We supply packing halls where people still stack cartons on pallets by hand.
We need a palletizing cell: a six-axis collaborative arm with a carton clamp, serving two pallets, that can follow the work from hall to hall.

1. Volume is 120 cells a year. The works cost should stay under 45,000 euros each.
2. Cartons weigh up to 14.7 kg. They are 200 to 380 mm long, 220 to 450 mm wide and 150 to 300 mm high.
3. Rate: six cartons a minute.
4. It fills two pallets, 800 × 1200 mm and about 150 mm high. The finished load stands up to 1.6 m above the floor.
5. It lays thin sheets of up to 1 kg between layers, from a stack that the site puts within reach.
6. People load cartons at a height of 800 to 1000 mm, out of the arm's reach.
7. In use it takes no more than 3.1 m of width and 4.7 m of length.
8. An ordinary pallet truck moves the main unit through a 900 mm doorway, with the outlying parts taken off. The truck's forks are 160 mm wide, 540 mm over both, and 85 mm high when lowered.
9. It stands without floor anchors, on floors up to 6 mm out of flat.
10. It runs from one 230 V, 16 A socket.
11. It works beside people without a fence, to ISO 10218 and ISO/TS 15066. A power cut must not drop the carton.
12. Customers' other tools must fit: tool face to ISO 9409-1-50-4-M6, with 24 V at the wrist.
13. Pallets come in by hand truck, and may hit a bay's entry with 1 kN.
14. It works indoors, two shifts, at 5 to 40 °C, in cardboard dust.

The designer's answer:

**1. The shoulder goes midway between the lowest and the highest carton**
- With the tool hanging, the fingertips are 121 + 94 + 230 = 445 mm below the wrist centre.
- On the bare pallet deck (156 mm) the wrist centre is at 601 mm. With the fingertips 50 mm above a 1.6 m load, it is at 2095 mm.
- The middle is 1348 mm, so the shoulder axis goes there.
- Links of 845 and 734 mm give 1579 mm. At both heights that leaves a radius of √(1579² − 747²) = 1391 mm. The far pallet corner is at √(1215² + 644²) = 1375 mm.
- An arm standing on the 160 mm plinth would have its shoulder at 504 mm. The top position is then 1591 mm above it, more than the whole arm, so it would need a lift column.
- A fixed pedestal at 1004 mm does the job, and the room inside it becomes the control cabinet.

**2. Pallets beside the cabinet, cartons from behind**
- Two pallets in front of the plinth, even laid crosswise, would have their far corners √(1415² + 1200²) = 1855 mm from the arm's axis, out of reach. One at each side fits.
- The cabinet is 500 mm wide on an 800 mm plinth. This leaves 150 mm at each side for an open finger.
- Cartons come on a 500 mm belt at 900 mm height. Rollers at a 60 mm pitch would need about 42 of them over the same 2510 mm, so the belt serves the cost aim.
- Guides on cranked rods swing in, from a 500 mm lane to 193 mm.
- The clamp grips along the belt, above a 940 mm high stop. Cartons must therefore be loaded with a gap behind each for a finger, which is 13.5 mm thick with its pad.

**3. One tool for cartons and sheets**
- One finger is fixed and one travels 260 mm, for a gap of 170 to 430 mm.
- A carton weighs 144 N. At 400 N of clamping, two faces need a friction of 144 / 800 = 0.18 at rest.
- The motor gives 0.32 N m. On a 4 mm lead at 90% that makes about 450 N. Its spring brake is to keep the grip without power, which takes 400 × 0.004 / 2π = 0.25 N m.
- A hand between finger and carton would be held just as hard, and ISO/TS 15066 allows it 140 N. The clamp's board therefore closes the finger on a quarter of the motor's torque, 0.08 N m or about 113 N, until the encoder shows the carton's length, and only then squeezes. The blow of the moving finger comes on top, so the force on a hand has to be measured.
- The fingers are 8 mm aluminium sheet. With all 400 N on the lower pad, I estimate about 75 MPa in the foot, still to be tested.
- A second tool for sheets would cost two tool changes per layer. Instead, four suction cups sit on the clamp's end wall, about 10 mm proud of the fixed finger, and the wrist tips the clamp over to use them.

**4. What each joint must hold**

Hand, flange, clamp and carton come to about 25.6 kg.

| Joint | Steady load, estimated | Continuous / peak |
|---|---|---|
| J1 | turning only | 622 / 864 N m |
| J2, tool hanging | 397 (25.6 kg at 1579 mm) + arm 290 = 690 N m | 820 / 1140 |
| J3, tool hanging | 184 (25.6 kg at 734 mm) + forearm 45 = 230 N m | 280 / 450 |
| J4, J5, tool level | about 70 N m | 90 / 200 |
| J6 | 11 N m (carton 78 mm off axis) | 30 / 70 |

- Every joint is a frameless motor on a hollow strain wave reducer with its own crossed roller bearing. J2 turns at 80°/s, which is 2133 rpm through 160:1; its motor is wound for 2150.
- Spring brakes hold 1120 N m at J2 and 420 N m at J3.
- Four drive sizes cover six joints. One drive board serves the three large joints, another the wrist and the clamp. This saves stock and test gear, which serves the cost aim.

**5. Feeling a person through the reducer**
- Motor current alone is a poor witness. At 72% efficiency, up to 28% of the torque is lost in the reducer, or 820 / 0.72 − 820 = 319 N m at J2.
- Each output therefore has a four-spoked torque sensor, of steel in J1 to J3 and 7075 aluminium in the wrist. Two gauge bridges are read separately and compared.
- The sensor's rim is also the next link's spigot. Radial screws hold the link, and four dowels carry the torque.
- The harness runs inside the joints as three strands, clamped at the output end of each twist and led through a saddle at the other. There are no hard stops, so the controller monitors software limits to protect it: 360° either way at J1 and J4 to J6, 125° at J2 and 160° at J3.

**6. Arm links: castings joined by a tube**
- At 120 a year, die-casting tools are hard to repay. The housings are sand-cast A356, each round one core, and machined where they mate.
- The long straight part of the upper arm is plain 125 × 6 mm tube, which needs no pattern.
- Joint caps and clamp cover are moulded in PC-ABS. Their tools must be written off over several years.

**7. A plinth that a pallet truck can enter**
- Two pockets, 226 × 98 mm on 400 mm centres and open below, take the truck's forks and rollers.
- Plinth and cabinet are folded, welded sheet. Four 80 × 80 × 5 mm posts carry the arm, so the 2 mm cabinet skin doesn't.
- Each bay rail hangs on a rear beam and rolls on two wheels. Slots set the beams 8 mm and the wheels 5 mm either way.
- A 1 kN sideways push at the entry acts 1.3 m from the 80 × 40 × 4 mm slide. This gives about 90 MPa beside its last screw hole.

**8. Stopping**
- Three stop buttons act on a two-channel relay. The arm first brakes on its motors; after 0.5 s two contactors cut its power and the brakes close.
- Each bay has a socket for its scanner or a light curtain. With a field broken or a socket empty, the arm is held to 250 mm/s.

**Making**
- Plinth, cabinet, rails and conveyor: laser-cut, folded or sawn steel, mostly welded and powder coated.
- Arm housings and clamp body: sand cast, machined, painted.
- Motor housings, hubs, sensors and tool flange: turned, then milled or drilled.
- Crown cap and collars: printed nylon. Light ring: printed resin.
- Bought: reducers, motors, brakes, bearings, encoders, controller, safety relay, safety scanners, ball screw, guide rails, pump, drums and belt.

**Assembly and service**
1. Build each drive on its reducer and slide it into its casting from the output side. Then fit seal, sensor and cable tube.
2. Weld and coat the base. Fit the electrics, then the robot plate.
3. Join the arm from the foot outward while threading the harness. Close the caps last.
4. Build the clamp and slide it onto its adapter. Six radial screws release it at any stroke.
5. Close the cabinet, level the plinth, and add bays, conveyor and scanners.

J4's board lies too deep for a hand, so a service loop lets that drive come out still plugged.

**Check against the brief**
1. Cost: not costed; to be priced before release. Shared drives and boards, sand castings, folded sheet and the belt serve it.
2. Carton mass: to be tested. The clamp weighs about 6.9 kg against 5.3 allowed, so the flange carries 21.6 kg instead of 20. The arm is therefore rated for 21.6 kg, which the torques in section 4 already include, and must still be proven at it. With forearm and tool both level, J3 needs about 300 N m, more than its continuous torque but not its peak, so the controller must not let it hold a carton there. Carton sizes: met; the 170 to 430 mm gap takes their length, the 500 mm lane their width, and the stop leaves 110 mm of the lowest to the fingers.
3. Rate: not met yet. Two swings of 1.5 s, four lifts of 1 s and 1 s of clamping make about 8 s, still to be tested, but without a guard in the bay's socket the speed limit rules it out. One safety scanner for each bay isn't enough. From the rail's front corner, a full load hides a strip about 770 mm wide beside the conveyor, 1.5 m behind the arm's axis; from the rear corner, it hides most of the bay's mouth. How many scanners each cell needs, where they stand, how far their fields reach and how they share the controller's inputs has to be worked out. Their price counts toward the works cost.
4. Pallets and load height: met. A 300 mm carton hangs 94 mm below the fingertips, which leaves 1336 mm of reach over a full load; the clamp's axis needs 1307 mm at most.
5. Sheets: cup pull isn't shown. At 0.6 bar of vacuum it is 58 N each against 10 N of sheet, but cardboard leaks; the 12 L/min pump has to be tried on real sheets, and a larger one fitted if it falls short. Sag is to be tested.
6. Loading: met, at 900 mm height and 3.5 m from the arm's axis; stretched out with a carton, the arm reaches 2.1 m.
7. Floor space: met, 2.80 × 4.20 m standing. At the pallets' outer edges the clamp's open finger swings out to 2.92 × 4.38 m. The scanners must fit in 3.1 × 4.7 m too.
8. Truck and doorway: met, 800 mm wide with the arm parked lengthwise; the pockets leave 13 mm over the forks and at least 23 mm beside them.
9. Uneven floor: met, with 8 mm of setting. Standing unanchored through an emergency stop at full reach: to be tested.
10. Supply: not shown. Controller, 24 V supply and belt make 3000 + 240 + 120 = 3360 W of 3680, without losses or power factor; the current has to be worked out, and the controller's power capped if it passes 16 A.
11. Work beside people: to be tested at each site. The finger closes with a steady 113 N against the 140 N allowed; its blow on a hand is still to be measured. Grip without power: left to the brake, whose torque is still to be specified, then tested.
12. Tool face and 24 V: met, with four M6 on 50 mm, a 63 mm boss, and 3 A for two sockets.
13. Entry push: to be tested. The slide holds, at 90 of 235 MPa, but the 5 mm plinth skin behind the beam's screws is the doubtful place: its bending under about 3.3 kN a screw has to be worked out, and a backing plate added if it yields.
14. Dust and heat: seals, gaskets, filters and a fan are fitted; to be tested. Two shifts: the life of reducers, ball screw and twisted harness is still to be calculated.

The model below doesn't yet have the safety scanners, the closing finger's force on a hand hasn't been measured, and the arm still lacks its proof at 21.6 kg. I won't release the cell without all three.

design.py (build123d, millimetres) builds the pieces and their assembly, and ends with product, the parts list, where each made piece names the folder of its shop programs. Part 1 of 6:

FILE: design.py
"""Palletizing cell: a six-axis collaborative arm with a carton clamp, on a control cabinet between two pallet bays."""

import math
from collections import defaultdict
from functools import cache
from types import SimpleNamespace as Sizes
from typing import NamedTuple

from build123d import *


# ---------------------------------------------------------------- threads and screws (ISO 261, 273, 4762, 10642, 7380)
PITCH = {2.5: 0.45, 3: 0.5, 4: 0.7, 5: 0.8, 6: 1, 8: 1.25, 10: 1.5, 12: 1.75, 16: 2}
TAP_DRILL = {2.5: 2.05, 3: 2.5, 4: 3.3, 5: 4.2, 6: 5, 8: 6.8, 10: 8.5, 12: 10.2, 16: 14}
CLEARANCE = {2.5: 2.9, 3: 3.4, 4: 4.5, 5: 5.5, 6: 6.6, 8: 9, 10: 11, 12: 13.5, 16: 17.5}
CAP_HEAD = {2.5: 4.5, 3: 5.5, 4: 7, 5: 8.5, 6: 10, 8: 13, 10: 16, 12: 18}
CAP_KEY = {2.5: 2, 3: 2.5, 4: 3, 5: 4, 6: 5, 8: 6, 10: 8, 12: 10}
BUTTON_HEAD = {3: 5.7, 4: 7.6, 5: 9.5, 6: 10.5}
SMALL_KEY = {3: 2, 4: 2.5, 5: 3, 6: 4}
NUT = {4: (7, 3.2), 6: (10, 5.2), 8: (13, 6.8), 10: (16, 8.4), 12: (18, 10.8)}  # ISO 4032: across flats, height
NYLON_COLLAR = {4: 1.8, 6: 1.8, 8: 2.4, 10: 3, 12: 3.6}  # ISO 10511
WELD_NUT, WELD_COLLAR = {8: (14, 6.5), 10: (17, 8)}, {8: (10.5, 0.9), 10: (12.5, 1.15)}  # DIN 929; the collar centres it in a hole of that size
CLINCH, CLINCH_SHANK = {3: (4.2, 6.3, 1.5), 4: (5.4, 7.9, 2), 5: (6.4, 8.7, 2), 6: (8.7, 11, 4)}, 0.9  # self-clinching nuts: shank, body, height
STUD_FLANGE = 1  # ISO 13918 PT
WASHER = {4: (4.3, 9, 0.8), 8: (8.4, 16, 1.6), 10: (10.5, 20, 2)}  # ISO 7089
SUNK_HEAD = 2.24  # of the thread's diameter
SUNK_BELOW = 0.4  # a countersunk head lies this far under the surface
DRILL_POINT = 140
LEAD_IN = 0.5
EDGE_BREAK = 0.3  # brushed onto the cut edges that a hand meets, on sheet pieces too long for the tumbler
FIT = 0.04  # play of a pilot in its bore, taken off the pilot
SPIGOT_FIT = 0.15  # the same in a milled socket of a casting
PRESS = 0.01  # k5 journals and m6 dowels are so much over size, N7 bores so much under
BOND = 0.06  # play of a bonded round seat
UP = (Align.CENTER, Align.CENTER, Align.MIN)
DOWN = (Align.CENTER, Align.CENTER, Align.MAX)
FLIP = Rot(180, 0, 0)


# ---------------------------------------------------------------- sketches and features that many pieces share
def path(points):
    """Lines through (x, y) points; a third number rounds that corner."""
    spots, edges = [Vector(*p[:2]) for p in points], []
    here = spots[0]
    for k in range(1, len(spots)):
        corner, radius = spots[k], points[k][2] if len(points[k]) > 2 and k < len(spots) - 1 else 0
        start = end = corner
        if radius:
            back, on = (spots[k - 1] - corner).normalized(), (spots[k + 1] - corner).normalized()
            half = math.acos(back.dot(on)) / 2
            start, end = corner + back * (radius / math.tan(half)), corner + on * (radius / math.tan(half))
        if (start - here).length > 1e-6:
            edges.append(Edge.make_line(here, start))
        if radius:
            edges.append(Edge.make_three_point_arc(start, corner + (back + on).normalized() * (radius / math.sin(half) - radius), end))
        here = end
    return edges


def outline(points):
    """The face inside a closed path."""
    middle = tuple((a + b) / 2 for a, b in zip(points[0][:2], points[-1][:2]))
    loop = [middle, *points, middle] if len(points[0]) > 2 or len(points[-1]) > 2 else [*points, points[0]]
    face = Face(Wire(path(loop))).clean()
    return face if face.normal_at().Z > 0 else -face


def beside(points, gap):
    """The path that runs at a gap to the left of another."""
    spots = [Vector(*p[:2]) for p in points]
    ways = [(b - a).normalized() for a, b in zip(spots, spots[1:])]
    moved = []
    for point, spot, a, b in zip(points, spots, [ways[0], *ways], [*ways, ways[-1]]):
        at = spot + Vector(-a.Y - b.Y, a.X + b.X) * (gap / (1 + a.dot(b)))
        moved.append((at.X, at.Y, *(r - math.copysign(1, a.cross(b).Z) * gap for r in point[2:])))
    return moved


def revolved(profile, plane=Plane.XY):
    """The solid of a closed (radius, height) profile about the plane's z."""
    with BuildPart(mode=Mode.PRIVATE) as part:
        with BuildSketch(Plane.XZ):
            add(outline(profile))
        revolve(axis=Axis.Z)
    return plane * part.part.solid()


def ring_profile(bore, outside, low, high, edge=0):
    a, b = bore / 2, outside / 2
    if not edge:
        return [(a, low), (b, low), (b, high), (a, high)]
    return [(a, low + edge), (a + edge, low), (b - edge, low), (b, low + edge), (b, high - edge), (b - edge, high), (a + edge, high), (a, high - edge)]


def ring(bore, outside, low, high, edge=0):
    with BuildPart() as part:
        add(revolved(ring_profile(bore, outside, low, high, edge)))
    return part.part


def bolt_circle(diameter, count, z=0, start=0):
    return [Rot(0, 0, start + 360 * k / count) * Pos(diameter / 2, 0, z) for k in range(count)]


def round_about(radius, z, angles):
    """Places on a cylinder, with z pointing out of it."""
    return [Rot(0, 0, a) * Pos(radius, 0, z) * Rot(0, 90, 0) for a in angles]


def spaced(count):
    return [360 * (k + 0.5) / count for k in range(count)]


def grid(xs, ys, z=0):
    return [Pos(x, y, z) for x in xs for y in ys]


def both(value):
    return (-value, value)


class Drilled(NamedTuple):
    """A hole that runs from its place along -z; through is None for a counterbore with a flat floor."""
    place: Location
    d: float
    depth: float
    through: bool = True
    thread: float = 0
    thread_depth: float = 0
    sink: float = 0
    reamed: bool = False
    pitch: float = 0


def plain(places, d, depth, through=True, reamed=False):
    return [Drilled(p, d, depth, through, reamed=reamed) for p in places]


def clearance(places, size, depth):
    return plain(places, CLEARANCE[size], depth)


def countersunk(places, size, depth):
    return [Drilled(p, CLEARANCE[size], depth, sink=SUNK_HEAD * size + 2 * SUNK_BELOW) for p in places]


def clinch_holes(places, size, depth):
    return plain(places, CLINCH[size][0], depth)


def tapped_through(places, size, depth):
    return [Drilled(p, TAP_DRILL[size], depth, True, size, depth) for p in places]


def tapped(places, size, screw_in):
    """Blind threads for screws that go in so far."""
    thread = math.ceil(screw_in + 1.5 * PITCH[size])
    return [Drilled(p, TAP_DRILL[size], thread + math.ceil(2 * PITCH[size]), False, size, thread) for p in places]


def point_length(d):
    return d / 2 / math.tan(math.radians(DRILL_POINT / 2))


def drill(holes):
    """Cuts the holes into the part that is being built; threads are plain, at their major diameter."""
    tools = []
    for h in holes:
        r = (h.thread or h.d) / 2
        side = [(h.sink / 2 + LEAD_IN, LEAD_IN), (r, r - h.sink / 2)] if h.sink else [(r, LEAD_IN)]
        if h.through is None:
            side += [(r, -h.depth), (0, -h.depth)]
        elif h.through:
            side += [(r, -h.depth - LEAD_IN), (0, -h.depth - LEAD_IN)]
        else:
            side += [(r, -h.thread_depth), (h.d / 2, -h.thread_depth)] * bool(h.thread) + [(h.d / 2, -h.depth), (0, -h.depth - point_length(h.d))]
        tools.append(revolved([(0, LEAD_IN), *side]).moved(h.place))
    add(tools, mode=Mode.SUBTRACT)


def break_edges(part, thickness, edge):
    """Chamfers both sides of what is cut so far in the sheet piece that is being built; with no edge it stays as it leaves the laser."""
    if edge:
        cut = [f for f in part.faces() if any(abs(e.length - thickness) < 1e-4 for e in f.edges().filter_by(GeomType.LINE))]
        skin = {e for f in set(part.faces()) - set(cut) for e in f.edges()}
        chamfer([e for f in cut for e in f.edges() if e in skin], edge)


def sockets(places, size, depth):
    """The tapped holes of a bought unit, as cutters."""
    return [Solid.make_cylinder(size / 2, depth, Plane.XY.offset(-depth)).moved(p) for p in places]


def female(places, size, depth):
    return [{"male": False, "d": size, "pitch": PITCH[size], "from": list(p.position), "to": list((p * Pos(0, 0, -depth)).position)} for p in places]


def screw(size, length, head, key, top, socket):
    r, tip = size / 2, min(0.12 * size, 0.6)
    with BuildPart() as part:
        add(revolved([(0, -length), (r - tip, -length), (r, tip - length), *head, (0, top)]))
        with BuildSketch(Plane.XY.offset(top)):
            RegularPolygon(key / 2, 6, major_radius=False)
        extrude(amount=-socket, mode=Mode.SUBTRACT)
    return part.part


@cache
def make_cap_screw(size, length):
    r = CAP_HEAD[size] / 2
    return screw(size, length, [(size / 2, 0), (r, 0), (r, 0.9 * size), (r - 0.08 * size, size)], CAP_KEY[size], size, 0.55 * size)


@cache
def make_sunk_screw(size, length):
    r = SUNK_HEAD * size / 2
    return screw(size, length, [(size / 2, size / 2 - r), (r, 0)], SMALL_KEY[size], 0, 0.44 * size)


@cache
def make_button_screw(size, length):
    r, top = BUTTON_HEAD[size] / 2, 0.55 * size
    return screw(size, length, [(size / 2, 0), (r, 0), (r, 0.15 * top), (0.85 * r, 0.55 * top), (0.5 * r, top)], SMALL_KEY[size], top, 0.6 * top)


@cache
def make_set_screw(size, length):
    return screw(size, length, [(size / 2, 0)], size / 2, 0, 0.39 * size)


def hexagon(flats, height, bore=0):
    with BuildPart() as part:
        with BuildSketch():
            RegularPolygon(flats / 2, 6, major_radius=False)
            if bore:
                Circle(bore / 2, mode=Mode.SUBTRACT)
        extrude(amount=height)
        edge = 0.12 * height
        add(revolved([(0, 0), (flats / 2, 0), (0.6 * flats, 1.3 * edge), (0.6 * flats, height - 1.3 * edge), (flats / 2, height), (0, height)]), mode=Mode.INTERSECT)
    return part.part


@cache
def make_hex_screw(size, length):
    with BuildPart() as part:
        add(hexagon(NUT[size][0], round(0.66 * size, 1)))
        add(revolved([(0, 0), (size / 2, 0), (size / 2, 0.6 - length), (size / 2 - 0.6, -length), (0, -length)]))
    return part.part


@cache
def make_nut(size):
    return hexagon(*NUT[size], size)


@cache
def make_weld_nut(size):
    collar, height = WELD_COLLAR[size]
    with BuildPart() as part:
        add(hexagon(*WELD_NUT[size], size))
        add(revolved(ring_profile(size, collar - 0.1, -height, 0)))
    return part.part


def weld_nut_holes(places, size, depth):
    return plain(places, WELD_COLLAR[size][0], depth)


@cache
def make_nylon_nut(size):
    (flats, height), top = NUT[size], NUT[size][1] + NYLON_COLLAR[size]
    with BuildPart() as part:
        add(make_nut(size))
        add(revolved([(size / 2, height), (0.47 * flats, height), (0.4 * flats, top), (size / 2, top)]))
    return part.part


@cache
def make_clinch_nut(size):
    """Its body stands on the sheet's far face."""
    shank, body, height = CLINCH[size]
    with BuildPart() as part:
        add(revolved([(size / 2, -CLINCH_SHANK), (shank / 2, -CLINCH_SHANK), (shank / 2, 0), (body / 2, 0), (body / 2, height), (size / 2, height)]))
    return part.part


@cache
def make_weld_stud(size, length):
    r = size / 2
    with BuildPart() as part:
        add(revolved([(0, 0), (r + 0.75, 0), (r + 0.75, STUD_FLANGE), (r, STUD_FLANGE), (r, length - LEAD_IN), (r - LEAD_IN, length), (0, length)]))
    return part.part


@cache
def make_washer(size):
    bore, outside, thickness = WASHER[size]
    return ring(bore, outside, 0, thickness)


@cache
def make_dowel(d, length):
    with BuildPart() as part:
        Cylinder((d + PRESS) / 2, length, align=UP)
        chamfer(part.edges().filter_by(GeomType.CIRCLE), 0.1 * d)
    return part.part


@cache
def make_pull_dowel(d, length):
    """DIN 7979 D; the thread by which it is drawn looks up."""
    with BuildPart() as part:
        Cylinder((d + PRESS) / 2, length, align=DOWN)
        chamfer(part.edges().filter_by(GeomType.CIRCLE), 0.08 * d)
        Cylinder(0.3 * d, length / 2, align=DOWN, mode=Mode.SUBTRACT)
    return part.part


# ---------------------------------------------------------------- joint drives
# In a drive's frame the reducer's flange seats on z = 0 and the output looks up; motor, brake, encoders and board follow downward.
JOINT_GAP = 1  # between two links
BAND = 1.5  # thickness of the rubber strip over the radial screws
SEAL_WIDTH, SEAL_SQUEEZE = 6, 0.2  # its rubber wall is 1.5 thick
SKIRT = 7  # of the torque sensor, on which the seal runs
REGISTER = 2  # pilots at both ends of a reducer
INPUT_END = 4  # the wave generator's shaft stands out behind the reducer
AIR_GAP = 0.5
FLOAT = 0.3  # the rear bearing is free so far either way; the reducer locates the rotor
EFFICIENCY = 0.72  # of a reducer under full load
BOARD = 1.6
CARRIER_FLOOR, CARRIER_WALL, CARRIER_SPIGOT = 3, 3, 4  # the cup over the brake that carries and cools the board
STANDOFF, SPIDER_STANDOFF = 6, 8  # before and behind the board
GAP_PAD = 6  # free thickness; the transistors press 1 into it
SPIDER, SPIDER_ARM, TUBE_BEARING_W = 5, 8, 4  # the plate with the cable tube's rear bearing
MOUTH_BUSH = (0.5, 6, 1.5)  # wall, length in the tube, rounded collar
SADDLE_PEG, SADDLE_WALL, INSERT_NECK = 3, 1.2, 4
ENCODER_RING, READER, READ_GAP = 3, 2, 0.5  # each ring is pressed on by a ram that stops on the standoffs, which sets its gap within 0.1
RING_PRESS = 0.03
HUB_FLAT = 0.8
FOIL, THIN_LEAD = 0.3, 1.6  # the leads of gauges, brakes and status lamp
DOWEL_PLAY = 0.4  # round a dowel in its link, filled with retaining compound
BOARD_LEAD, BOARD_BRAKE = 90, 195  # where the motor's leads and the brake's come up to the board, which lies face down
PHASE_ANGLES = dict(U=BOARD_LEAD - 27, V=BOARD_LEAD, W=BOARD_LEAD + 27)
PHASE_SKEW, NOTCH_SKEW = 6, 13.5  # a phase's pin, and its lead's notch in the rim, lie so far on from its half bridge
# Every lead plugs into the board's open face. The thin ones have latching JST GH plugs along the rim: angle and poles
SIGNAL_PLUGS = dict(Brake=(208, 2), Pump=(226, 2), Gauge=(298, 6), Encoder=(326, 5))
SIGNAL_PLUG, SIGNAL_PITCH, SIGNAL_INSET = (4.25, 3.25, 7.3), 1.25, 5.5  # depth, length beyond the poles, height when mated

# What lies behind the motor comes in two sizes. amps: the phase current that a board gives all day and at peak; bus: what its plugs and harness pass on.
# Wires have fine strands in ETFE for 150 C. lead: a motor phase, 6 or 1.5 mm2; core: a supply core, 10 or 2.5 mm2; signal: fieldbus pair and control rail.
# bundle: all strands together. grip: the clamp that holds them on the output: its body, height and flange, and its screws' size, length and radius.
HEAVY = Sizes(name="Heavy", shaft=30, bearing=42, bearing_w=7, bore=24, tube=20, tube_wall=1.5, tube_bearing=(6704, 27), pcd=72, screw=4, brake_screw=30,
              amps=(36, 50), bus=60, ring=44, board=110, post=3, plug_r=46, plug=(14, 22, 10), pin=3.2, wire=4, wire_r=35, wire_pitch=17.78, phase_plug=(10, 44, 16), lead=4, lead_hole=6,
              core=5.5, signal=5, bundle=12.4, grip=Sizes(d=24, h=16, flange=3, screw=3, length=8, r=20), stage=(28, 45))
LIGHT = Sizes(name="Light", shaft=17, bearing=26, bearing_w=5, bore=13, tube=12, tube_wall=1, tube_bearing=(6701, 18), pcd=41, screw=2.5, brake_screw=20,
              amps=(10, 20), bus=30, ring=28, board=66, post=2.5, plug_r=27, plug=(7, 13, 14), pin=2, wire=2, wire_r=20, wire_pitch=10.16, phase_plug=(6, 26, 9), lead=2.2, lead_hole=4,
              core=2.8, signal=3.2, bundle=7, grip=Sizes(d=15, h=10, flange=2.5, screw=2.5, length=6, r=11.5), stage=(17, 27))
# The brakes' cases, each with a board carrier of its name
HEAVY_CASE = Sizes(name="Heavy", d=84, h=22, disc=62, pcd=72, grams=720)
LIGHT_CASE = Sizes(name="Light", d=56, h=14.5, disc=42, pcd=49, grams=210)
TINY_CASE = Sizes(name="Tiny", d=48, h=14, disc=34, pcd=41, grams=150)


def joint(**sizes):
    j = Sizes(**sizes)
    j.back = -j.depth
    j.in_end = j.back - INPUT_END
    j.stack_top = j.back - REGISTER - 1 - j.winding
    j.stack_end = j.stack_top - j.stack
    j.hub_end = j.stack_top - j.rotor_seat
    j.wall_top = j.stack_end - j.winding - 1.5
    j.wall_end = j.wall_top - j.rear.bearing_w - 2
    j.bearing_top = j.wall_end + FLOAT + j.rear.bearing_w
    j.brake_end = j.wall_end - j.case.h
    j.carrier_end = j.brake_end - CARRIER_FLOOR
    j.board_at = j.carrier_end - STANDOFF
    j.shaft_end = j.board_at + READER + READ_GAP
    j.ring_at = j.board_at - BOARD - READER - READ_GAP - ENCODER_RING
    j.spider_at = j.board_at - BOARD - SPIDER_STANDOFF
    j.tube_end = j.spider_at - SPIDER
    j.mouth = j.out_z - JOINT_GAP
    j.web = j.out_z + j.sensor_h - j.out_screw - 1  # top of the sensor's hub and spokes
    j.tube_top = j.web - 1  # on a shoulder in the sensor
    j.seal_bore = j.od + 1
    j.ring = math.ceil(2 * j.screw + 6 * PITCH[j.screw] + 2)  # length of the casting's seat
    return j


# hold: the brake's torque; times the ratio it lies near the joint's rated torque or above it, and below the reducer's peak. wires: the harness that leaves through the joint.
# The screws on a reducer are class 12.9; at a friction of 0.15 those of its flange and those of its output each hold 1.7 times its peak torque or more.
LARGE = joint(name="Large", rear=HEAVY, frame=45, ratio=160, rated=820, peak=1140, hold=7, brake="Heavy", case=HEAVY_CASE, wires=HEAVY, grams=(6800, 2000, 860),
              od=195, flange=16, pcd=180, n=12, screw=8, screw_len=30, body=160, depth=44, out_z=32, out_d=126, out_pcd=100, out_n=12, out_screw=8, out_len=20,
              bore=52, pilot=70, in_d=70, in_pcd=61, in_screw=4, in_len=40,
              stator=115, stack=50, winding=6.5, gap_d=87, rotor=72, rotor_seat=27, torque=8.2, amps=41, rpm=2150, motor_g=(1450, 240, 640),
              cup=125, cup_flange=149, cup_pcd=138, cup_n=6, cup_screw=5, cup_foot=7, cup_len=16,
              sensor=184, sensor_h=18, sensor_hub=128, sensor_rim=156, spoke=20, socket=204, radial_n=12, radial=6, radial_len=20, dowel=(8, 16))
MEDIUM = joint(name="Medium", rear=HEAVY, frame=32, ratio=120, rated=280, peak=450, hold=3.5, brake="Medium", case=HEAVY_CASE, wires=LIGHT, grams=(2900, 850, 370),
               od=147, flange=11, pcd=132, n=12, screw=5, screw_len=20, body=115, depth=32.5, out_z=25, out_d=97, out_pcd=72, out_n=12, out_screw=6, out_len=16,
               bore=36, pilot=52, in_d=54, in_pcd=43, in_screw=4, in_len=45,
               stator=85, stack=32, winding=5, gap_d=65, rotor=52, rotor_seat=33, torque=3.3, amps=16.5, rpm=2150, motor_g=(540, 90, 260),
               cup=93, cup_flange=113, cup_pcd=103, cup_n=4, cup_screw=4, cup_foot=6, cup_len=12,
               sensor=138, sensor_h=16, sensor_hub=98, sensor_rim=117, spoke=16, socket=156, radial_n=8, radial=5, radial_len=16, dowel=(6, 14))
SMALL = joint(name="Small", rear=LIGHT, frame=25, ratio=100, rated=140, peak=200, hold=1.3, brake="Light", case=LIGHT_CASE, wires=LIGHT, grams=(1450, 430, 190),
              od=115, flange=9, pcd=102, n=8, screw=4, screw_len=16, body=90, depth=27.5, out_z=21, out_d=76, out_pcd=57, out_n=8, out_screw=5, out_len=16,
              bore=22, pilot=40, in_d=42, in_pcd=32, in_screw=3, in_len=25,
              stator=68, stack=18, winding=4, gap_d=50, rotor=40, rotor_seat=19, torque=1.25, amps=9, rpm=3100, motor_g=(220, 46, 95),
              cup=74, cup_flange=88, cup_pcd=81, cup_n=4, cup_screw=3, cup_foot=5, cup_len=10,
              sensor=108, sensor_h=14, sensor_hub=76, sensor_rim=92, spoke=12, socket=124, radial_n=8, radial=4, radial_len=12, dowel=(5, 12))
TINY = joint(name="Tiny", rear=LIGHT, frame=17, ratio=100, rated=51, peak=70, hold=0.6, brake="Tiny", case=TINY_CASE, wires=LIGHT, grams=(720, 210, 90),
             od=84, flange=7, pcd=76, n=8, screw=3, screw_len=12, body=68, depth=28.5, out_z=20, out_d=54, out_pcd=40, out_n=12, out_screw=3, out_len=12,
             bore=16, pilot=28, in_d=29, in_pcd=23, in_screw=2.5, in_len=20,
             stator=50, stack=14, winding=3.5, gap_d=37, rotor=28, rotor_seat=15, torque=0.42, amps=4.4, rpm=3800, motor_g=(90, 14, 42),
             cup=55, cup_flange=67, cup_pcd=61, cup_n=4, cup_screw=2.5, cup_foot=4, cup_len=8,
             sensor=76, sensor_h=10, sensor_hub=54, sensor_rim=64, spoke=8, socket=88, radial_n=8, radial=3, radial_len=10, dowel=(4, 8))
JOINTS = {j.name: j for j in (LARGE, MEDIUM, SMALL, TINY)}
REARS = {r.name: r for r in (HEAVY, LIGHT)}
HUB_SCREWS, BRAKE_SCREWS, SPOKES = 4, 3, 4
POST_STUD, POST_THREAD, POST_SCREW = 6, 6, 10  # lengths at the board's standoffs
POST_ANGLES, BRAKE_TURN = (90, 210, 330), 72


def flange_places(j, z):
    return bolt_circle(j.pcd, j.n, z, 180 / j.n)


def output_places(j, z):
    return bolt_circle(j.out_pcd, j.out_n, z, 180 / j.out_n)


def from_behind(diameter, count, z, start=0):
    return [p * FLIP for p in bolt_circle(diameter, count, z, start)]


def cup_places(j, z):
    return from_behind(j.cup_pcd, j.cup_n, z, 180 / j.cup_n)


def hub_places(j, z):
    return from_behind(j.in_pcd, HUB_SCREWS, z, 45)


def brake_places(j, z):
    return from_behind(j.case.pcd, BRAKE_SCREWS, z, BRAKE_TURN)


def post_places(r, z):
    return [Rot(0, 0, a) * Pos(r.pcd / 2, 0, z) * Rot(0, 0, 30) * FLIP for a in POST_ANGLES]


def lead_places(j):
    """The motor's leads leave its housing sideways, beside the end winding, and run down its outside."""
    return round_about(j.cup / 2, (j.stack_end + j.wall_top) / 2, [-a for a in PHASE_ANGLES.values()])


def reducer_threads(j):
    """(places, size, depth) of the tapped holes in a reducer's housing, output and input shaft."""
    return ((cup_places(j, j.back), j.cup_screw, j.cup_len - j.cup_foot + 2),
            (output_places(j, j.out_z), j.out_screw, j.out_len - (j.web - j.out_z) + 2),
            (hub_places(j, j.in_end), j.in_screw, j.in_len - (j.in_end - j.hub_end) + 2))


@cache
def make_reducer_housing(name):
    """Circular spline, covers and the outer ring of the crossed roller bearing."""
    j = JOINTS[name]
    body, hollow, register = (j.body - FIT) / 2, j.in_d / 2 + 0.5, (j.stator - FIT) / 2
    with BuildPart() as part:
        add(revolved([(hollow, j.back), (register - 3, j.back), (register - 3, j.back - REGISTER), (register - LEAD_IN, j.back - REGISTER), (register, j.back - REGISTER + LEAD_IN),
                      (register, j.back), (body - 0.8, j.back), (body, j.back + 0.8), (body, 0), (j.od / 2, 0), (j.od / 2, j.flange), (body, j.flange),
                      (body, j.mouth - 0.8), (body - 0.8, j.mouth), (j.out_d / 2 + 0.45, j.mouth), (j.out_d / 2 + 0.45, 0), (hollow, 0)]))
        drill(clearance(flange_places(j, j.flange), j.screw, j.flange))
        add(sockets(*reducer_threads(j)[0]), mode=Mode.SUBTRACT)
    return part.part


@cache
def make_reducer_output(name):
    """Flexspline and the inner ring of the crossed roller bearing."""
    j = JOINTS[name]
    hollow, pilot, top = j.bore / 2 + 3.5, (j.pilot - FIT) / 2, j.out_z + REGISTER
    with BuildPart() as part:
        add(revolved([(hollow, 0.3), (j.out_d / 2, 0.3), (j.out_d / 2, j.out_z - LEAD_IN), (j.out_d / 2 - LEAD_IN, j.out_z), (pilot, j.out_z),
                      (pilot, top - LEAD_IN), (pilot - LEAD_IN, top), (hollow, top)]))
        add(sockets(*reducer_threads(j)[1]), mode=Mode.SUBTRACT)
    return part.part


@cache
def make_wave_generator(name):
    j = JOINTS[name]
    bore = j.bore / 2
    with BuildPart() as part:
        add(revolved([(bore, j.in_end + LEAD_IN), (bore + LEAD_IN, j.in_end), (j.in_d / 2, j.in_end), (j.in_d / 2, -0.3), (bore + 3, -0.3), (bore + 3, j.out_z), (bore, j.out_z)]))
        add(sockets(*reducer_threads(j)[2]), mode=Mode.SUBTRACT)
    return part.part


@cache
def make_stator(name):
    j = JOINTS[name]
    return ring(j.gap_d, j.stator - BOND, j.stack_end, j.stack_top)


def winding_sizes(j):
    return j.gap_d + 2, j.stator - 6


@cache
def make_winding(name):
    """The end winding at either face of the stack."""
    j = JOINTS[name]
    inner, outer = (d / 2 for d in winding_sizes(j))
    with BuildPart() as part:
        add(revolved([(inner, 0), (outer, 0), (outer, j.winding, 1.2), (inner, j.winding, 1.2)]))
    return part.part


@cache
def make_rotor(name):
    j = JOINTS[name]
    return ring(j.rotor, j.gap_d - 2 * AIR_GAP, j.stack_end, j.stack_top, 0.3)


def motor_housing_profile(j):
    r, c, foot = j.rear, LEAD_IN, j.back - j.cup_foot
    seat, lip, room = r.bearing / 2, r.bearing / 2 - 1.2, j.stator / 2 - 1.5
    spigot, shoulder = (j.case.d - FIT) / 2, j.wall_end + CARRIER_SPIGOT
    return [(j.stator / 2 + c, j.back), (j.cup_flange / 2 - c, j.back), (j.cup_flange / 2, j.back - c), (j.cup_flange / 2, foot + c), (j.cup_flange / 2 - c, foot),
            (j.cup / 2, foot), (j.cup / 2, shoulder + c), (j.cup / 2 - c, shoulder), (spigot, shoulder), (spigot, j.wall_end + c), (spigot - c, j.wall_end),
            (seat + c, j.wall_end), (seat, j.wall_end + c), (seat, j.bearing_top + FLOAT),
            (lip, j.bearing_top + FLOAT), (lip, j.wall_top), (room, j.wall_top), (room, j.stack_end), (j.stator / 2, j.stack_end), (j.stator / 2, j.back - c)]


def motor_housing_holes(j):
    axial = clearance(cup_places(j, j.back - j.cup_foot), j.cup_screw, j.cup_foot) + tapped_through(brake_places(j, j.wall_end), j.rear.screw, j.wall_top - j.wall_end)
    return axial, plain(lead_places(j), j.rear.lead_hole, (j.cup - j.stator) / 2 + 2)


@cache
def make_motor_housing(name):
    j = JOINTS[name]
    with BuildPart() as part:
        add(revolved(motor_housing_profile(j)))
        for holes in motor_housing_holes(j):
            drill(holes)
    return part.part


def rotor_hub_profile(j, stock=0):
    """stock: left on the journal for grinding."""
    r, c, nose = j.rear, 0.3, j.in_end + 3
    bore, pilot, seat, shaft, collar = r.bore / 2, (j.bore - FIT) / 2, (j.rotor - BOND) / 2, (r.shaft + PRESS) / 2 + stock, j.rotor / 2 + 2
    return [(bore, nose), (pilot - c, nose), (pilot, nose - c), (pilot, j.in_end), (collar, j.in_end), (collar, j.stack_top), (seat, j.stack_top), (seat, j.hub_end + c), (seat - c, j.hub_end),
            (r.shaft / 2 + 0.7, j.hub_end), (r.shaft / 2 + 0.7, j.bearing_top), (shaft, j.bearing_top), (shaft, j.shaft_end + c), (shaft - c, j.shaft_end), (bore, j.shaft_end)]


def rotor_hub_holes(j):
    return clearance(hub_places(j, j.hub_end), j.in_screw, j.in_end - j.hub_end)


@cache
def make_rotor_hub(name):
    """Carries the rotor; its flat drives the brake disc."""
    j = JOINTS[name]
    with BuildPart() as part:
        add(revolved(rotor_hub_profile(j)))
        with Locations((j.rear.shaft / 2 - HUB_FLAT, 0, j.wall_end - 1)):
            Box(j.rear.shaft, j.rear.shaft, j.wall_end - j.shaft_end, align=(Align.MIN, Align.CENTER, Align.MAX), mode=Mode.SUBTRACT)
        drill(rotor_hub_holes(j))
    return part.part


@cache
def make_bearing_ring(bore, outside, width, which):
    third = (outside - bore) / 3
    bead = lambda play: revolved(ring_profile(bore + third / 2 - 2 * play, bore + 2 * third, width / 3 - play, 2 * width / 3 + play))
    with BuildPart() as part:
        if which == "inner":
            add(ring(bore, bore + third, 0, width))
            add(bead(0.1), mode=Mode.SUBTRACT)
        else:
            add([ring(bore + third + 0.2, outside, 0, width, 0.3), bead(0)])
    return part.part


DISC_AT, DISC = 3, 3  # a brake's disc lies between its pressure plate and its armature


def brake_threads(j):
    return post_places(j.rear, -j.case.h), j.rear.post, POST_STUD + 1


@cache
def make_brake_body(name):
    """Pressure plate, armature, springs and coil; its foot keeps the bearing's outer ring in."""
    j = JOINTS[name]
    b, hollow, low, outside = j.case, j.rear.shaft / 2 + 3, -DISC_AT - DISC - 0.2, (j.case.d - SPIGOT_FIT) / 2
    with BuildPart() as part:
        add(revolved([(hollow, 0), (outside, 0), (outside, 0.5 - b.h), (outside - 0.5, -b.h), (hollow, -b.h), (hollow, low),
                      (b.disc / 2 + 0.5, low), (b.disc / 2 + 0.5, 0.2 - DISC_AT), (hollow, 0.2 - DISC_AT)]))
        drill(clearance(brake_places(j, -b.h), j.rear.screw, b.h))
        add(sockets(*brake_threads(j)), mode=Mode.SUBTRACT)
    return part.part


@cache
def make_brake_disc(name):
    r, b = JOINTS[name].rear, JOINTS[name].case
    bore, hub = (r.shaft + FIT) / 2, r.shaft / 2 + 1.5
    with BuildPart() as part:
        add(revolved([(bore, 0), (hub, 0), (hub, -DISC_AT), (b.disc / 2, -DISC_AT), (b.disc / 2, -DISC_AT - DISC), (hub, -DISC_AT - DISC), (hub, -b.h), (bore, -b.h)]))
        with BuildSketch(Plane.XY.offset(-DISC_AT)):
            Circle(hub - 0.5)
            with Locations((bore - HUB_FLAT, 0)):
                Rectangle(r.shaft, r.shaft, align=(Align.MIN, Align.CENTER), mode=Mode.INTERSECT)
        extrude(amount=DISC_AT - b.h)
    return part.part


def carrier_profile(j):
    """From the motor housing's rear face."""
    b, c = j.case, LEAD_IN
    bore, outside, hole, top, end = b.d / 2, b.d / 2 + CARRIER_WALL, j.rear.ring / 2 + 1, CARRIER_SPIGOT - LEAD_IN, -b.h - CARRIER_FLOOR
    return [(bore + c, top), (outside - c, top), (outside, top - c), (outside, end + c), (outside - c, end), (hole + c, end), (hole, end + c), (hole, -b.h), (bore, -b.h), (bore, top - c)]


def carrier_holes(j):
    """For the standoffs, the heads of the brake's screws, and the brake's lead with its plug."""
    r, end = j.rear, -j.case.h - CARRIER_FLOOR
    return (plain(post_places(r, end), r.post + 0.2, CARRIER_FLOOR)
            + plain(brake_places(j, end) + from_behind(j.case.pcd, 1, end, -BOARD_BRAKE), CAP_HEAD[r.screw] + 1, CARRIER_FLOOR))


@cache
def make_board_carrier(name):
    """Its skirt centres brake and board on the motor housing, and leads the transistors' heat into it through a film of paste."""
    j = JOINTS[name]
    with BuildPart() as part:
        add(revolved(carrier_profile(j)))
        drill(carrier_holes(j))
    return part.part


@cache
def make_gap_pad(name):
    """Filled silicone of 5 W/mK between the three half bridges and the carrier; in the board's frame."""
    r = REARS[name]
    inner, outer = r.stage
    with BuildPart() as part:
        with BuildSketch():
            Circle(outer)
            Circle(inner, mode=Mode.SUBTRACT)
            add(outline([(0, 0), (r.board, r.board), (-0.8 * r.board, r.board)]), mode=Mode.INTERSECT)
        extrude(amount=GAP_PAD)
    return part.part


def spider_holes(r):
    return clearance([Pos(p.X, p.Y, SPIDER) for p in board_holes(r)], r.post, SPIDER) + plain([Pos(r.plug_r / 2, 0, SPIDER)], SADDLE_PEG, SPIDER)


def spider_blank(r):
    seat = r.tube_bearing[1]
    with BuildPart(mode=Mode.PRIVATE) as part:
        with BuildSketch():
            Circle(seat / 2 + 3.5)
            for end in (*board_holes(r), Vector(r.plug_r / 2, 0)):
                with Locations(end / 2):
                    SlotCenterToCenter(end.length, SPIDER_ARM, rotation=math.degrees(math.atan2(end.Y, end.X)))
            Circle(seat / 2 - 1, mode=Mode.SUBTRACT)
        extrude(amount=SPIDER)
    return part.part


@cache
def make_bearing_spider(name):
    """Holds the cable tube's rear bearing, just behind the joint's encoder ring; in the board's frame."""
    r = REARS[name]
    seat, c = (r.tube_bearing[1] - PRESS) / 2, 0.3
    with BuildPart() as part:
        add(spider_blank(r))
        add(revolved([(0, 0), (seat + c, 0), (seat, c), (seat, TUBE_BEARING_W), (0, TUBE_BEARING_W)]), mode=Mode.SUBTRACT)
        drill(spider_holes(r))
    return part.part


def loop_height(r):
    """Of the harness behind the spider."""
    return 3 * max(r.core, r.signal) + MOUTH_BUSH[2]


@cache
def make_wire_saddle(name):
    """Snaps into the spider and holds the strands of the harness and the thin leads side by side, so that no twist reaches a plug."""
    r = REARS[name]
    width, height, peg = 2 * (r.core + THIN_LEAD) + r.signal + 1.8, max(r.core, r.signal) + 0.5, SADDLE_PEG / 2
    with BuildPart() as part:
        with BuildSketch(Plane.YZ):
            Rectangle(SPIDER_ARM, loop_height(r), align=(Align.CENTER, Align.MIN))
            with Locations((0, loop_height(r))):
                RectangleRounded(width + 2 * SADDLE_WALL, height + 2 * SADDLE_WALL, 2)
                RectangleRounded(width, height, 1, mode=Mode.SUBTRACT)
        extrude(amount=2, both=True)
        add(revolved([(0, 0), (peg - 0.05, 0), (peg - 0.05, -SPIDER), (peg + 0.3, -SPIDER), (peg - 0.5, -SPIDER - 1.5), (0, -SPIDER - 1.5)]))
        with Locations((0, 0, -0.5)):
            Box(2 * SADDLE_PEG, 1, 2 * SPIDER, align=DOWN, mode=Mode.SUBTRACT)
    return part.part


@cache
def make_mouth_bush(name):
    """Lines the rear mouth of a cable tube."""
    r, (wall, length, collar) = REARS[name], MOUTH_BUSH
    seat, rim = r.tube / 2 - r.tube_wall + PRESS, r.tube / 2 - 0.1
    with BuildPart() as part:
        add(revolved([(seat - wall, length), (seat - 0.2, length), (seat, length - 1), (seat, 0), (rim, 0), (rim, -collar), (seat - wall, -collar, 1.2)]))
    return part.part


def grip_places(r, z):
    return bolt_circle(2 * r.grip.r, 2, z, 45)


@cache
def make_harness_clamp(name):
    """Its screws close a split rubber insert on the whole bundle, so that the twist stays inside the cable tube."""
    r, bore = JOINTS[name].rear, JOINTS[name].wires.bundle / 2
    neck = r.tube / 2 - r.tube_wall - 0.1
    with BuildPart() as part:
        with BuildSketch():
            SlotCenterToCenter(2 * r.grip.r, 3 * r.grip.screw, rotation=45)
            Circle(bore + 2, mode=Mode.SUBTRACT)
        extrude(amount=r.grip.flange)
        add(revolved([(neck - 0.5, -INSERT_NECK), (neck, -INSERT_NECK), (neck, 0), (r.grip.d / 2, 0), (r.grip.d / 2, r.grip.h, 2), (bore, r.grip.h, 1.5), (bore, 0)]))
        drill(clearance(grip_places(r, r.grip.flange), r.grip.screw, r.grip.flange))
    return part.part


def phase_place(r):
    """In the board's frame."""
    return Rot(0, 0, BOARD_LEAD + PHASE_SKEW) * Pos(r.wire_r, 0, BOARD)


@cache
def make_phase_socket(name):
    depth, length, height = REARS[name].phase_plug
    with BuildPart() as part:
        Box(depth, length, height, align=UP)
        chamfer(part.edges().filter_by(Axis.Z).group_by(Axis.X)[0], depth / 4)
        with Locations((0, 0, height)):  # latch
            Box(depth / 2, length / 5, 1.5, align=UP)
    return part.part


def signal_place(r, name):
    """In the board's frame."""
    return Rot(0, 0, SIGNAL_PLUGS[name][0]) * Pos(r.board / 2 - SIGNAL_INSET, 0, BOARD)


@cache
def make_signal_plug(name):
    (depth, ends, height), poles = SIGNAL_PLUG, SIGNAL_PLUGS[name][1] * SIGNAL_PITCH
    with BuildPart() as part:
        Box(depth, poles + ends, 0.55 * height, align=UP)
        Box(depth - 1, poles + SIGNAL_PITCH, height, align=UP)
    return part.part


@cache
def make_encoder_ring(bore, outside):
    return ring(bore - RING_PRESS, outside, 0, ENCODER_RING, 0.3)


READER_SIZE = (5, 8)


def reader_place(r):
    return Pos(r.ring / 2 - READER_SIZE[0] / 2, 0, 0)


@cache
def make_encoder_reader():
    with BuildPart() as part:
        Box(*READER_SIZE, READER, align=UP)
    return part.part


@cache
def make_standoff(size, height=STANDOFF):
    with BuildPart() as part:
        with BuildSketch():
            RegularPolygon((size + 2.5) / 2, 6, major_radius=False)
        extrude(amount=height)
        Cylinder(size / 2, POST_STUD, align=DOWN)
        add(sockets([Pos(0, 0, height)], size, min(POST_THREAD, height - 1)), mode=Mode.SUBTRACT)
    return part.part


@cache
def make_harness_plug(name, fused=False):
    depth, width, height = REARS[name].plug
    with BuildPart() as part:
        Box(depth, width, height, align=UP)
        chamfer(part.edges().filter_by(Axis.Z).group_by(Axis.X)[0], depth / 5)
        if fused:
            with Locations((depth / 2, 0, height)):  # a mini blade fuse, ISO 8820-3
                Box(3.8, 11, 8.8, align=(Align.MAX, Align.CENTER, Align.MIN))
    return part.part


def board_holes(r):
    """In the board's own frame, whose z looks away from the brake."""
    return [(FLIP * p).position for p in post_places(r, 0)]


def supply_pins(r):
    """Across a harness plug."""
    return both(r.plug[1] / 3)


def wire_holes(r):
    return [(phase_place(r) * Pos(0, k * r.wire_pitch, -BOARD)).position for k in (-1, 0, 1)]


def notch_places(r):
    """In the board's rim, for the motor's leads and the brake's: with them plugged the drive still passes its seat."""
    return [Rot(0, 0, a) * Pos((r.board - r.lead) / 2, 0, 0) for a in (*(a + NOTCH_SKEW for a in PHASE_ANGLES.values()), BOARD_BRAKE)]


@cache
def make_drive_board(name):
    r = REARS[name]
    with BuildPart() as part:
        with BuildSketch():
            Circle(r.board / 2)
            Circle(r.tube / 2 + 1, mode=Mode.SUBTRACT)
            with Locations(*board_holes(r)):
                Circle(r.post / 2 + 0.1, mode=Mode.SUBTRACT)
            with Locations(*grid(both(r.plug_r), supply_pins(r))):
                Circle(r.pin / 2, mode=Mode.SUBTRACT)
            with Locations(*wire_holes(r)):
                Circle(r.wire / 2, mode=Mode.SUBTRACT)
            with Locations(*[p * Pos(r.lead, 0) for p in notch_places(r)]):
                SlotCenterToCenter(2 * r.lead, r.lead + 1, mode=Mode.SUBTRACT)
        extrude(amount=BOARD)
    return part.part


def sensor_profile(j):
    c, low, top, seat = LEAD_IN, j.out_z - SKIRT, j.out_z + j.sensor_h, j.out_z + REGISTER + 0.5
    rim, skirt, bore, pocket = (j.sensor - SPIGOT_FIT) / 2, j.body / 2 + 1, (j.rear.tube + FIT) / 2, j.sensor_rim / 2
    way = j.rear.tube / 2 - j.rear.tube_wall
    return [(bore, seat + 0.3), (bore + 0.3, seat), (j.pilot / 2, seat), (j.pilot / 2, j.out_z + c), (j.pilot / 2 + c, j.out_z), (skirt, j.out_z), (skirt, low), (rim - 1, low), (rim, low + 1),
            (rim, top - c), (rim - c, top), (pocket, top), (pocket, j.web), (way + c, j.web), (way, j.web - c), (way, j.tube_top), (bore, j.tube_top)]


def sensor_windows(j):
    """The four windows that leave the spokes standing."""
    with BuildSketch(mode=Mode.PRIVATE) as sketch:
        Circle(j.sensor_rim / 2)
        Circle(j.sensor_hub / 2, mode=Mode.SUBTRACT)
        with PolarLocations(0, SPOKES // 2, angular_range=180):
            Rectangle(j.sensor, j.spoke, mode=Mode.SUBTRACT)
        fillet(sketch.vertices(), 0.22 * (j.sensor_rim - j.sensor_hub))
    return sketch.sketch


def dowel_places(radius, z):
    """A dowel at the end of each spoke carries the joint's torque. It is pressed into the sensor alone."""
    return round_about(radius, z, range(0, 360, 360 // SPOKES))


def socket_wall(j):
    return (j.socket - j.sensor) / 2 - BAND


def sensor_holes(j):
    middle, (dowel, length) = j.out_z + j.sensor_h / 2, j.dowel
    radial = (tapped_through(round_about(j.sensor / 2, middle, spaced(j.radial_n)), j.radial, (j.sensor - j.sensor_rim) / 2)
              + plain(dowel_places(j.sensor / 2, middle), dowel, length - socket_wall(j) + 0.5, False, True))
    hub = tapped_through(grip_places(j.rear, j.web), j.rear.grip.screw, j.web - j.out_z - REGISTER - 0.5)
    return clearance(output_places(j, j.web), j.out_screw, j.web - j.out_z) + hub, radial


@cache
def make_torque_sensor(name):
    """A spoked wheel between the reducer's output and the next link; its rim is that link's spigot."""
    j = JOINTS[name]
    with BuildPart() as part:
        add(revolved(sensor_profile(j)))
        extrude(Plane.XY.offset(j.web) * sensor_windows(j), j.out_z - j.web, mode=Mode.SUBTRACT)
        for holes in sensor_holes(j):
            drill(holes)
    return part.part


@cache
def make_gauge_foil(name):
    """Shear gauges at 45 degrees in the middle of each spoke, where the bending from a tilting moment passes through zero. Each pair of opposite spokes is a bridge of its own, and cancels the rest."""
    j = JOINTS[name]
    with BuildPart() as part:
        with BuildSketch(Plane.XY.offset(j.web)):
            Circle(j.sensor_hub / 2 - 0.5)
            with PolarLocations(0, SPOKES // 2, angular_range=180):
                Rectangle(j.sensor_rim - 3, j.spoke / 2)
            Circle(j.sensor_hub / 2 - 3.5, mode=Mode.SUBTRACT)
        extrude(amount=FOIL)
    return part.part


@cache
def make_cable_tube(name):
    """Turns with the output, shields the harness from the rotor and carries the absolute encoder's ring. It is bonded in the sensor and slides in its rear bearing."""
    j = JOINTS[name]
    return ring(j.rear.tube - 2 * j.rear.tube_wall, j.rear.tube - PRESS, j.tube_end, j.tube_top)

@cache
def make_lip_seal(name):
    """At its free size: lip and rim are squeezed when it is fitted."""
    j = JOINTS[name]
    inner, outer, low = (j.sensor - SPIGOT_FIT) / 2 - SEAL_SQUEEZE, j.seal_bore / 2 + SEAL_SQUEEZE, j.mouth - SEAL_WIDTH
    with BuildPart() as part:
        add(revolved([(outer, low + 0.5), (outer, j.mouth), (inner + 0.5, j.mouth), (inner, low + 3), (inner + 0.8, low + 1.5), (inner + 1.4, j.mouth - 1.5),
                      (outer - 1.5, j.mouth - 1.5), (outer - 1.5, low), (outer - 0.5, low)]))
    return part.part


@cache
def make_band(name):
    j = JOINTS[name]
    return ring(j.socket - 2 * BAND, j.socket, -j.sensor_h, 0)


# ---------------------------------------------------------------- the arm
SHOULDER_Z, UPPER_ARM, FOREARM, HAND = 344, 845, 734, 121  # between the axes
FOREARM_ASIDE, TUBE_ASIDE, WRIST_ASIDE = 10, 218, 146
POSE = Sizes(j1=7.3, j2=-28.2, j3=113.4, j4=-7, j5=37.5, j6=-6)
STOCK = 2.5  # on cast bores and faces
PRINT = 30  # a core stands so far out of a mouth
DRAFT = math.tan(math.radians(2))
CAP_WALL, CAP_PLAY, CAP_SEAM, CAP_SCREW, CAP_SCREW_AT = 3, 1.5, 1.5, (3, 10), 8.5
LIP, LIP_WALL = 13, 5  # a casting's lip inside its cap, milled where the cap bears on it
CAP_ANGLES, CAP_RIB = (0, 90, 270), (1.2, 2.6)
GASKET, GASKET_INSET = 2, 0.3  # free height of the foam in a cap's seam, and how far it lies under the surface


def facing(y, way):
    """A mouth on the y axis; its x looks down."""
    return Plane((0, y, 0), x_dir=(0, 0, -1), z_dir=(0, way, 0))


def level(z, way=1, y=0):
    """A mouth square to z."""
    return Plane((0, y, z), x_dir=(0, 1, 0), z_dir=(0, 0, way))


def seat_core(j, room):
    """The cast hollow from a drive's mouth to behind its seat."""
    wide, narrow, end = j.seal_bore / 2 - STOCK, j.body / 2 - STOCK, -j.mouth - j.ring
    return [(0, PRINT), (wide, PRINT), (wide, STOCK + 1 - j.mouth), (narrow, STOCK - j.mouth), (narrow, end), (room, end - 0.6 * (room - narrow))]


def seat_guard(j, radius, room, mouth):
    """What a side branch's core must leave of the seat."""
    end = -j.mouth - j.ring
    return revolved([(0, PRINT), (radius, PRINT), (radius, end - 3), (room - 6, end - 0.6 * (room - j.body / 2) - 4), (0, end - 12)], mouth)


def seat_cut(j):
    wide, body = j.seal_bore / 2, j.body / 2
    return [(0, 0), (wide + LEAD_IN, 0), (wide, -LEAD_IN), (wide, -j.mouth), (body + LEAD_IN, -j.mouth), (body, -j.mouth - LEAD_IN), (body, -j.mouth - j.ring - 2), (0, -j.mouth - j.ring - 2)]


def seat_holes(j, mouth):
    return tapped([mouth.location * p for p in flange_places(j, -j.mouth)], j.screw, j.screw_len - j.flange)


def machine_seat(j, mouth):
    add(revolved(seat_cut(j), mouth), mode=Mode.SUBTRACT)
    drill(seat_holes(j, mouth))


def socket_core(j):
    """The cast hollow in the mouth that takes a torque sensor."""
    return [(0, PRINT), (j.sensor / 2 - 3, PRINT), (j.sensor / 2 - 3, -j.sensor_h - 5)]


def socket_places(j, mouth):
    return [mouth.location * p for p in round_about(j.socket / 2 - BAND, -j.sensor_h / 2, spaced(j.radial_n))]


def socket_dowels(j, mouth):
    return [mouth.location * p for p in dowel_places(j.socket / 2 - BAND, -j.sensor_h / 2)]


def socket_holes(j, mouth):
    return countersunk(socket_places(j, mouth), j.radial, socket_wall(j)) + plain(socket_dowels(j, mouth), j.dowel[0] + DOWEL_PLAY, socket_wall(j))


def machine_socket(j, mouth):
    bore = j.sensor / 2
    add(revolved([(0, 0), (bore + LEAD_IN, 0), (bore, -LEAD_IN), (bore, -j.sensor_h), (0, -j.sensor_h)], mouth), mode=Mode.SUBTRACT)
    add(revolved(ring_profile(j.socket - 2 * BAND, j.socket + 2, -j.sensor_h, 0), mouth), mode=Mode.SUBTRACT)
    drill(socket_holes(j, mouth))


def cap_slope(h):
    return (h.dome[0][0] - h.dome[1][0]) / (h.dome[0][1] - h.dome[1][1])


def lip_radius(h, along):
    return h.dome[0][0] - CAP_WALL - CAP_PLAY - cap_slope(h) * along


def cap_places(h):
    (r, z), tilt = h.dome[0], Rot(0, math.degrees(math.atan(cap_slope(h))), 0)
    return [h.mouth.location * p * tilt for p in round_about(r - cap_slope(h) * CAP_SCREW_AT, z - CAP_SCREW_AT, h.cap_angles)]


def cap_seat(h):
    """From a cap's outside to the lip."""
    return (CAP_WALL + CAP_PLAY) / math.hypot(1, cap_slope(h))


def cap_holes(h):
    return countersunk(cap_places(h), CAP_SCREW[0], cap_seat(h))


def lip_holes(h):
    return tapped_through([p * Pos(0, 0, -cap_seat(h)) for p in cap_places(h)], CAP_SCREW[0], LIP_WALL + 1)


def rim(h):
    """The drafted end of a casting: a step for its cap, and the lip."""
    (r, z), tip = h.dome[0], lip_radius(h, LIP)
    return [(r, z), (lip_radius(h, 0), z - (CAP_WALL + CAP_PLAY) * DRAFT), (tip, z - LIP), (tip - 10, z - LIP - 10 * DRAFT), (0, z - LIP - 10 * DRAFT)]


def hollow_dome(h, wall):
    inner = beside(h.dome, -wall)
    return [*inner[:-1], (0, inner[-1][1])]


def dome(h, wall=0):
    side = hollow_dome(h, wall)
    return revolved([(0, side[0][1]), *side], h.mouth)


def cap_rim(h):
    return h.mouth.offset(h.dome[0][1] - CAP_SEAM)


def cap_cut_out(h):
    """The room for a neck. Where the dome meets it at a flat angle, a trim (seen from the side) takes the feather edge back to a land."""
    with BuildPart(mode=Mode.PRIVATE) as part:
        add(neck_skin(h, CAP_PLAY))
        if h.trim:
            with BuildSketch(Plane.YZ):
                add(outline([*h.trim, (h.trim[0][0], h.trim[-1][1])]))
            extrude(amount=2 * h.dome[0][0], both=True)
    return part.part


def cap_moulding(h):
    """A domed shell over the casting's lip; at each side of a screw a drafted rib inside it bears on the lip."""
    (width, aside), long = CAP_RIB, h.dome[0][0] / 2
    half = [(-LIP, width / 2), (long, width / 2 + (LIP + long) * DRAFT / 3.5)]
    with BuildPart(mode=Mode.PRIVATE) as hollow:
        add(dome(h, CAP_WALL))
        with BuildSketch(*cap_places(h)):
            with Locations(*grid([0], both(aside))):
                add(outline([*half, *((x, -y) for x, y in half[::-1])]))
        extrude(amount=FIT / 2 - cap_seat(h) - (aside - width) ** 2 / (2 * lip_radius(h, 0)), mode=Mode.SUBTRACT)
    with BuildPart(mode=Mode.PRIVATE) as part:
        add(dome(h))
        add(hollow.part, mode=Mode.SUBTRACT)
        split(bisect_by=cap_rim(h), keep=Keep.BOTTOM)
        if h.neck:
            add(cap_cut_out(h), mode=Mode.SUBTRACT)
    return part.part


def cap(h):
    with BuildPart() as part:
        add(cap_moulding(h))
        drill(cap_holes(h))
    return part.part


def cap_gasket(h):
    """Runs under the cap's whole edge, on the casting's step and round its neck; at its free height."""
    step = h.mouth.offset(h.dome[0][1])
    with BuildPart(mode=Mode.PRIVATE) as clear:
        with Locations(step.offset(-GASKET)):
            Cylinder(2 * h.dome[0][0], -h.dome[-1][1], align=DOWN)
        if h.neck:
            add(neck_skin(h, GASKET), mode=Mode.SUBTRACT)
    with BuildPart() as part:
        add(dome(h, GASKET_INSET))
        add(dome(h, CAP_WALL - GASKET_INSET), mode=Mode.SUBTRACT)
        add(revolved([(0, 0), (h.dome[0][0], 0), *rim(h)], h.mouth), mode=Mode.SUBTRACT)
        add(clear.part, mode=Mode.SUBTRACT)
        if h.neck:
            add(neck_skin(h), mode=Mode.SUBTRACT)
    return part.part


# Foot
FOOT_HEIGHT, FOOT_WALL = 223, 8
FOOT_SKIN = [(122, 0), (123, 24, 60), (103, 92, 160), (103, FOOT_HEIGHT)]
FOOT_PCD, FOOT_BOLT, FOOT_FLANGE, FOOT_TURN = 222, 12, 20, 45
FOOT_POCKET, FOOT_POCKET_TOP, FOOT_POCKET_BACK, FOOT_POCKET_R = 32, 86, 100.5, 6.5
FOOT_DOWEL, FOOT_DOWEL_ANGLES = (8, 24), (135, 315)
FOOT_BADGE, FOOT_BADGE_Z, FOOT_BADGE_FLOOR = 21, 30, 112.5  # the six-sided recess in front
FOOT_MOUTH = level(FOOT_HEIGHT)


def foot_forms():
    room = FOOT_SKIN[-1][0] - FOOT_WALL
    return (revolved([(0, 0), *FOOT_SKIN, (0, FOOT_HEIGHT)], level(0)),
            revolved([*seat_core(LARGE, room), (room, -FOOT_HEIGHT - PRINT), (0, -FOOT_HEIGHT - PRINT)], FOOT_MOUTH))


def foot_pocket():
    """One bolt recess, on its floor."""
    plane = Plane((FOOT_POCKET_BACK, 0, (FOOT_FLANGE + FOOT_POCKET_TOP) / 2), x_dir=(0, 1, 0), z_dir=(1, 0, 0))
    with BuildSketch(plane, mode=Mode.PRIVATE) as sketch:
        Rectangle(FOOT_POCKET, FOOT_POCKET_TOP - FOOT_FLANGE)
        fillet(sketch.vertices(), FOOT_POCKET_R)
    return sketch.sketch


def foot_badge():
    plane = Plane(Rot(0, 0, -90 - FOOT_TURN) * Plane((FOOT_BADGE_FLOOR, 0, FOOT_BADGE_Z), x_dir=(0, 1, 0), z_dir=(1, 0, 0)).location)
    with BuildSketch(plane, mode=Mode.PRIVATE) as sketch:
        RegularPolygon(FOOT_BADGE, 6)
        fillet(sketch.vertices(), 4.5)
    return sketch.sketch


def foot_dowel_places(z):
    return [Rot(0, 0, a) * Pos(FOOT_PCD / 2, 0, z) for a in FOOT_DOWEL_ANGLES]


def foot_holes():
    return clearance(from_behind(FOOT_PCD, 4, 0), FOOT_BOLT, FOOT_FLANGE) + plain([p * FLIP for p in foot_dowel_places(0)], FOOT_DOWEL[0] + 0.05, 12, False, True)


@cache
def make_foot():
    skin, core = foot_forms()
    with BuildPart() as part:
        add(skin)
        add(core, mode=Mode.SUBTRACT)
        machine_seat(LARGE, FOOT_MOUTH)
        for turn in bolt_circle(0, 4):
            extrude(turn * foot_pocket(), 30, mode=Mode.SUBTRACT)
        extrude(foot_badge(), 15, mode=Mode.SUBTRACT)
        drill(foot_holes())
    return part.part


# Turret: link 1, about the point where J1 and J2 cross
TURRET_BASE, TURRET_SIDE, TURRET_WALL = SHOULDER_Z - FOOT_HEIGHT - JOINT_GAP, 124, 7
TURRET_BALL, TURRET_BALL_Z = 100, 55
TURRET_BOSS = [(LARGE.socket / 2, 0), (LARGE.socket / 2, -LARGE.sensor_h - 1), (98, -28, 20), (90, -TURRET_SIDE)]
CROWN_TILT, CROWN_ABOVE, CROWN_OPENING, CROWN_PCD, CROWN_COLLAR = 15, 64, 120, 128, 14
CROWN_D = 2 * math.sqrt(TURRET_BALL ** 2 - CROWN_ABOVE ** 2)
LIGHT_RING_H, LIGHT_RING_TOP, LIGHT_RING_FOOT, CROWN_RISE, CROWN_SCREW = 9, 146, 3, 12, (3, 8)
CROWN_LAND = 1.5  # height of the cap's rim
CROWN_BEAD, CROWN_BARB, CROWN_CATCH_Z = 69.8, 0.5, 7  # the cap snaps under a bead of this radius in the light ring, and a ramp lets it be prised off
CROWN_BARBS, CROWN_BARB_ARC = 3, 8  # short barbs stand midway between the light ring's screws, where both walls can give
TURRET_MOUTHS = level(-TURRET_BASE, -1), facing(-TURRET_SIDE, -1)
CROWN = Plane(Pos(0, 0, TURRET_BALL_Z) * Rot(-CROWN_TILT, 0, 0) * Pos(0, 0, CROWN_ABOVE) * Rot(0, 0, 90))


def boss_forms(j, boss, wall, mouth):
    (r0, z0, *_), (r1, z1) = beside(boss[-2:], -wall)
    start = min(z0, -j.sensor_h - 8) - 4
    core = [*socket_core(j), (r0 + (r1 - r0) * (start - z0) / (z1 - z0), start), (r1, z1), (0, z1)]
    return revolved([(0, 0), *boss, (0, boss[-1][1])], mouth), revolved(core, mouth)


def turret_forms():
    r, top, room = LARGE.socket / 2, TURRET_BALL_Z + TURRET_BALL, TURRET_BALL - TURRET_WALL
    boss, boss_core = boss_forms(LARGE, TURRET_BOSS, TURRET_WALL, TURRET_MOUTHS[1])
    with BuildPart(mode=Mode.PRIVATE) as skin:
        add(revolved([(0, -TURRET_BASE), (r, -TURRET_BASE), (r, -80, 300), (TURRET_BALL, -20, 300), (TURRET_BALL, top, TURRET_BALL), (0, top)], level(0)))
        split(bisect_by=CROWN, keep=Keep.BOTTOM)
        add(boss)
    with BuildPart(mode=Mode.PRIVATE) as core:
        add(revolved([*socket_core(LARGE), (room, -LARGE.sensor_h - 14), (room, -TURRET_BASE - top + TURRET_WALL, room), (0, -TURRET_BASE - top + TURRET_WALL)], TURRET_MOUTHS[0]))
        split(bisect_by=CROWN.offset(-CROWN_COLLAR), keep=Keep.BOTTOM)
        add(revolved(ring_profile(0, CROWN_OPENING, -2 * CROWN_COLLAR, PRINT), CROWN))
        add(boss_core)
    return skin.part.solid(), core.part.solid()


def crown_places(z):
    return bolt_circle(CROWN_PCD, 3, z)


def crown_holes():
    return tapped([CROWN.location * p for p in crown_places(0)], CROWN_SCREW[0], CROWN_SCREW[1] - LIGHT_RING_FOOT)


@cache
def make_turret():
    skin, core = turret_forms()
    with BuildPart() as part:
        add(skin)
        add(core, mode=Mode.SUBTRACT)
        for mouth in TURRET_MOUTHS:
            machine_socket(LARGE, mouth)
        drill(crown_holes())
    return part.part


@cache
def make_light_ring():
    """The light guide round the turret's crown."""
    wall = CROWN_BEAD + CROWN_BARB + 0.3
    with BuildPart() as part:
        add(revolved([(CROWN_OPENING / 2 - 8, 0), (CROWN_D / 2, 0), (LIGHT_RING_TOP / 2, LIGHT_RING_H), (wall, LIGHT_RING_H), (CROWN_BEAD, CROWN_CATCH_Z + 0.6), (CROWN_BEAD, CROWN_CATCH_Z),
                      (wall, CROWN_CATCH_Z - wall + CROWN_BEAD), (wall, LIGHT_RING_FOOT), (CROWN_OPENING / 2 - 8, LIGHT_RING_FOOT)]))
        drill(clearance(crown_places(LIGHT_RING_FOOT), CROWN_SCREW[0], LIGHT_RING_FOOT))
    return part.part


@cache
def make_status_lamp():
    return ring(CROWN_OPENING - 14, CROWN_OPENING, LIGHT_RING_FOOT, LIGHT_RING_FOOT + 2.5)
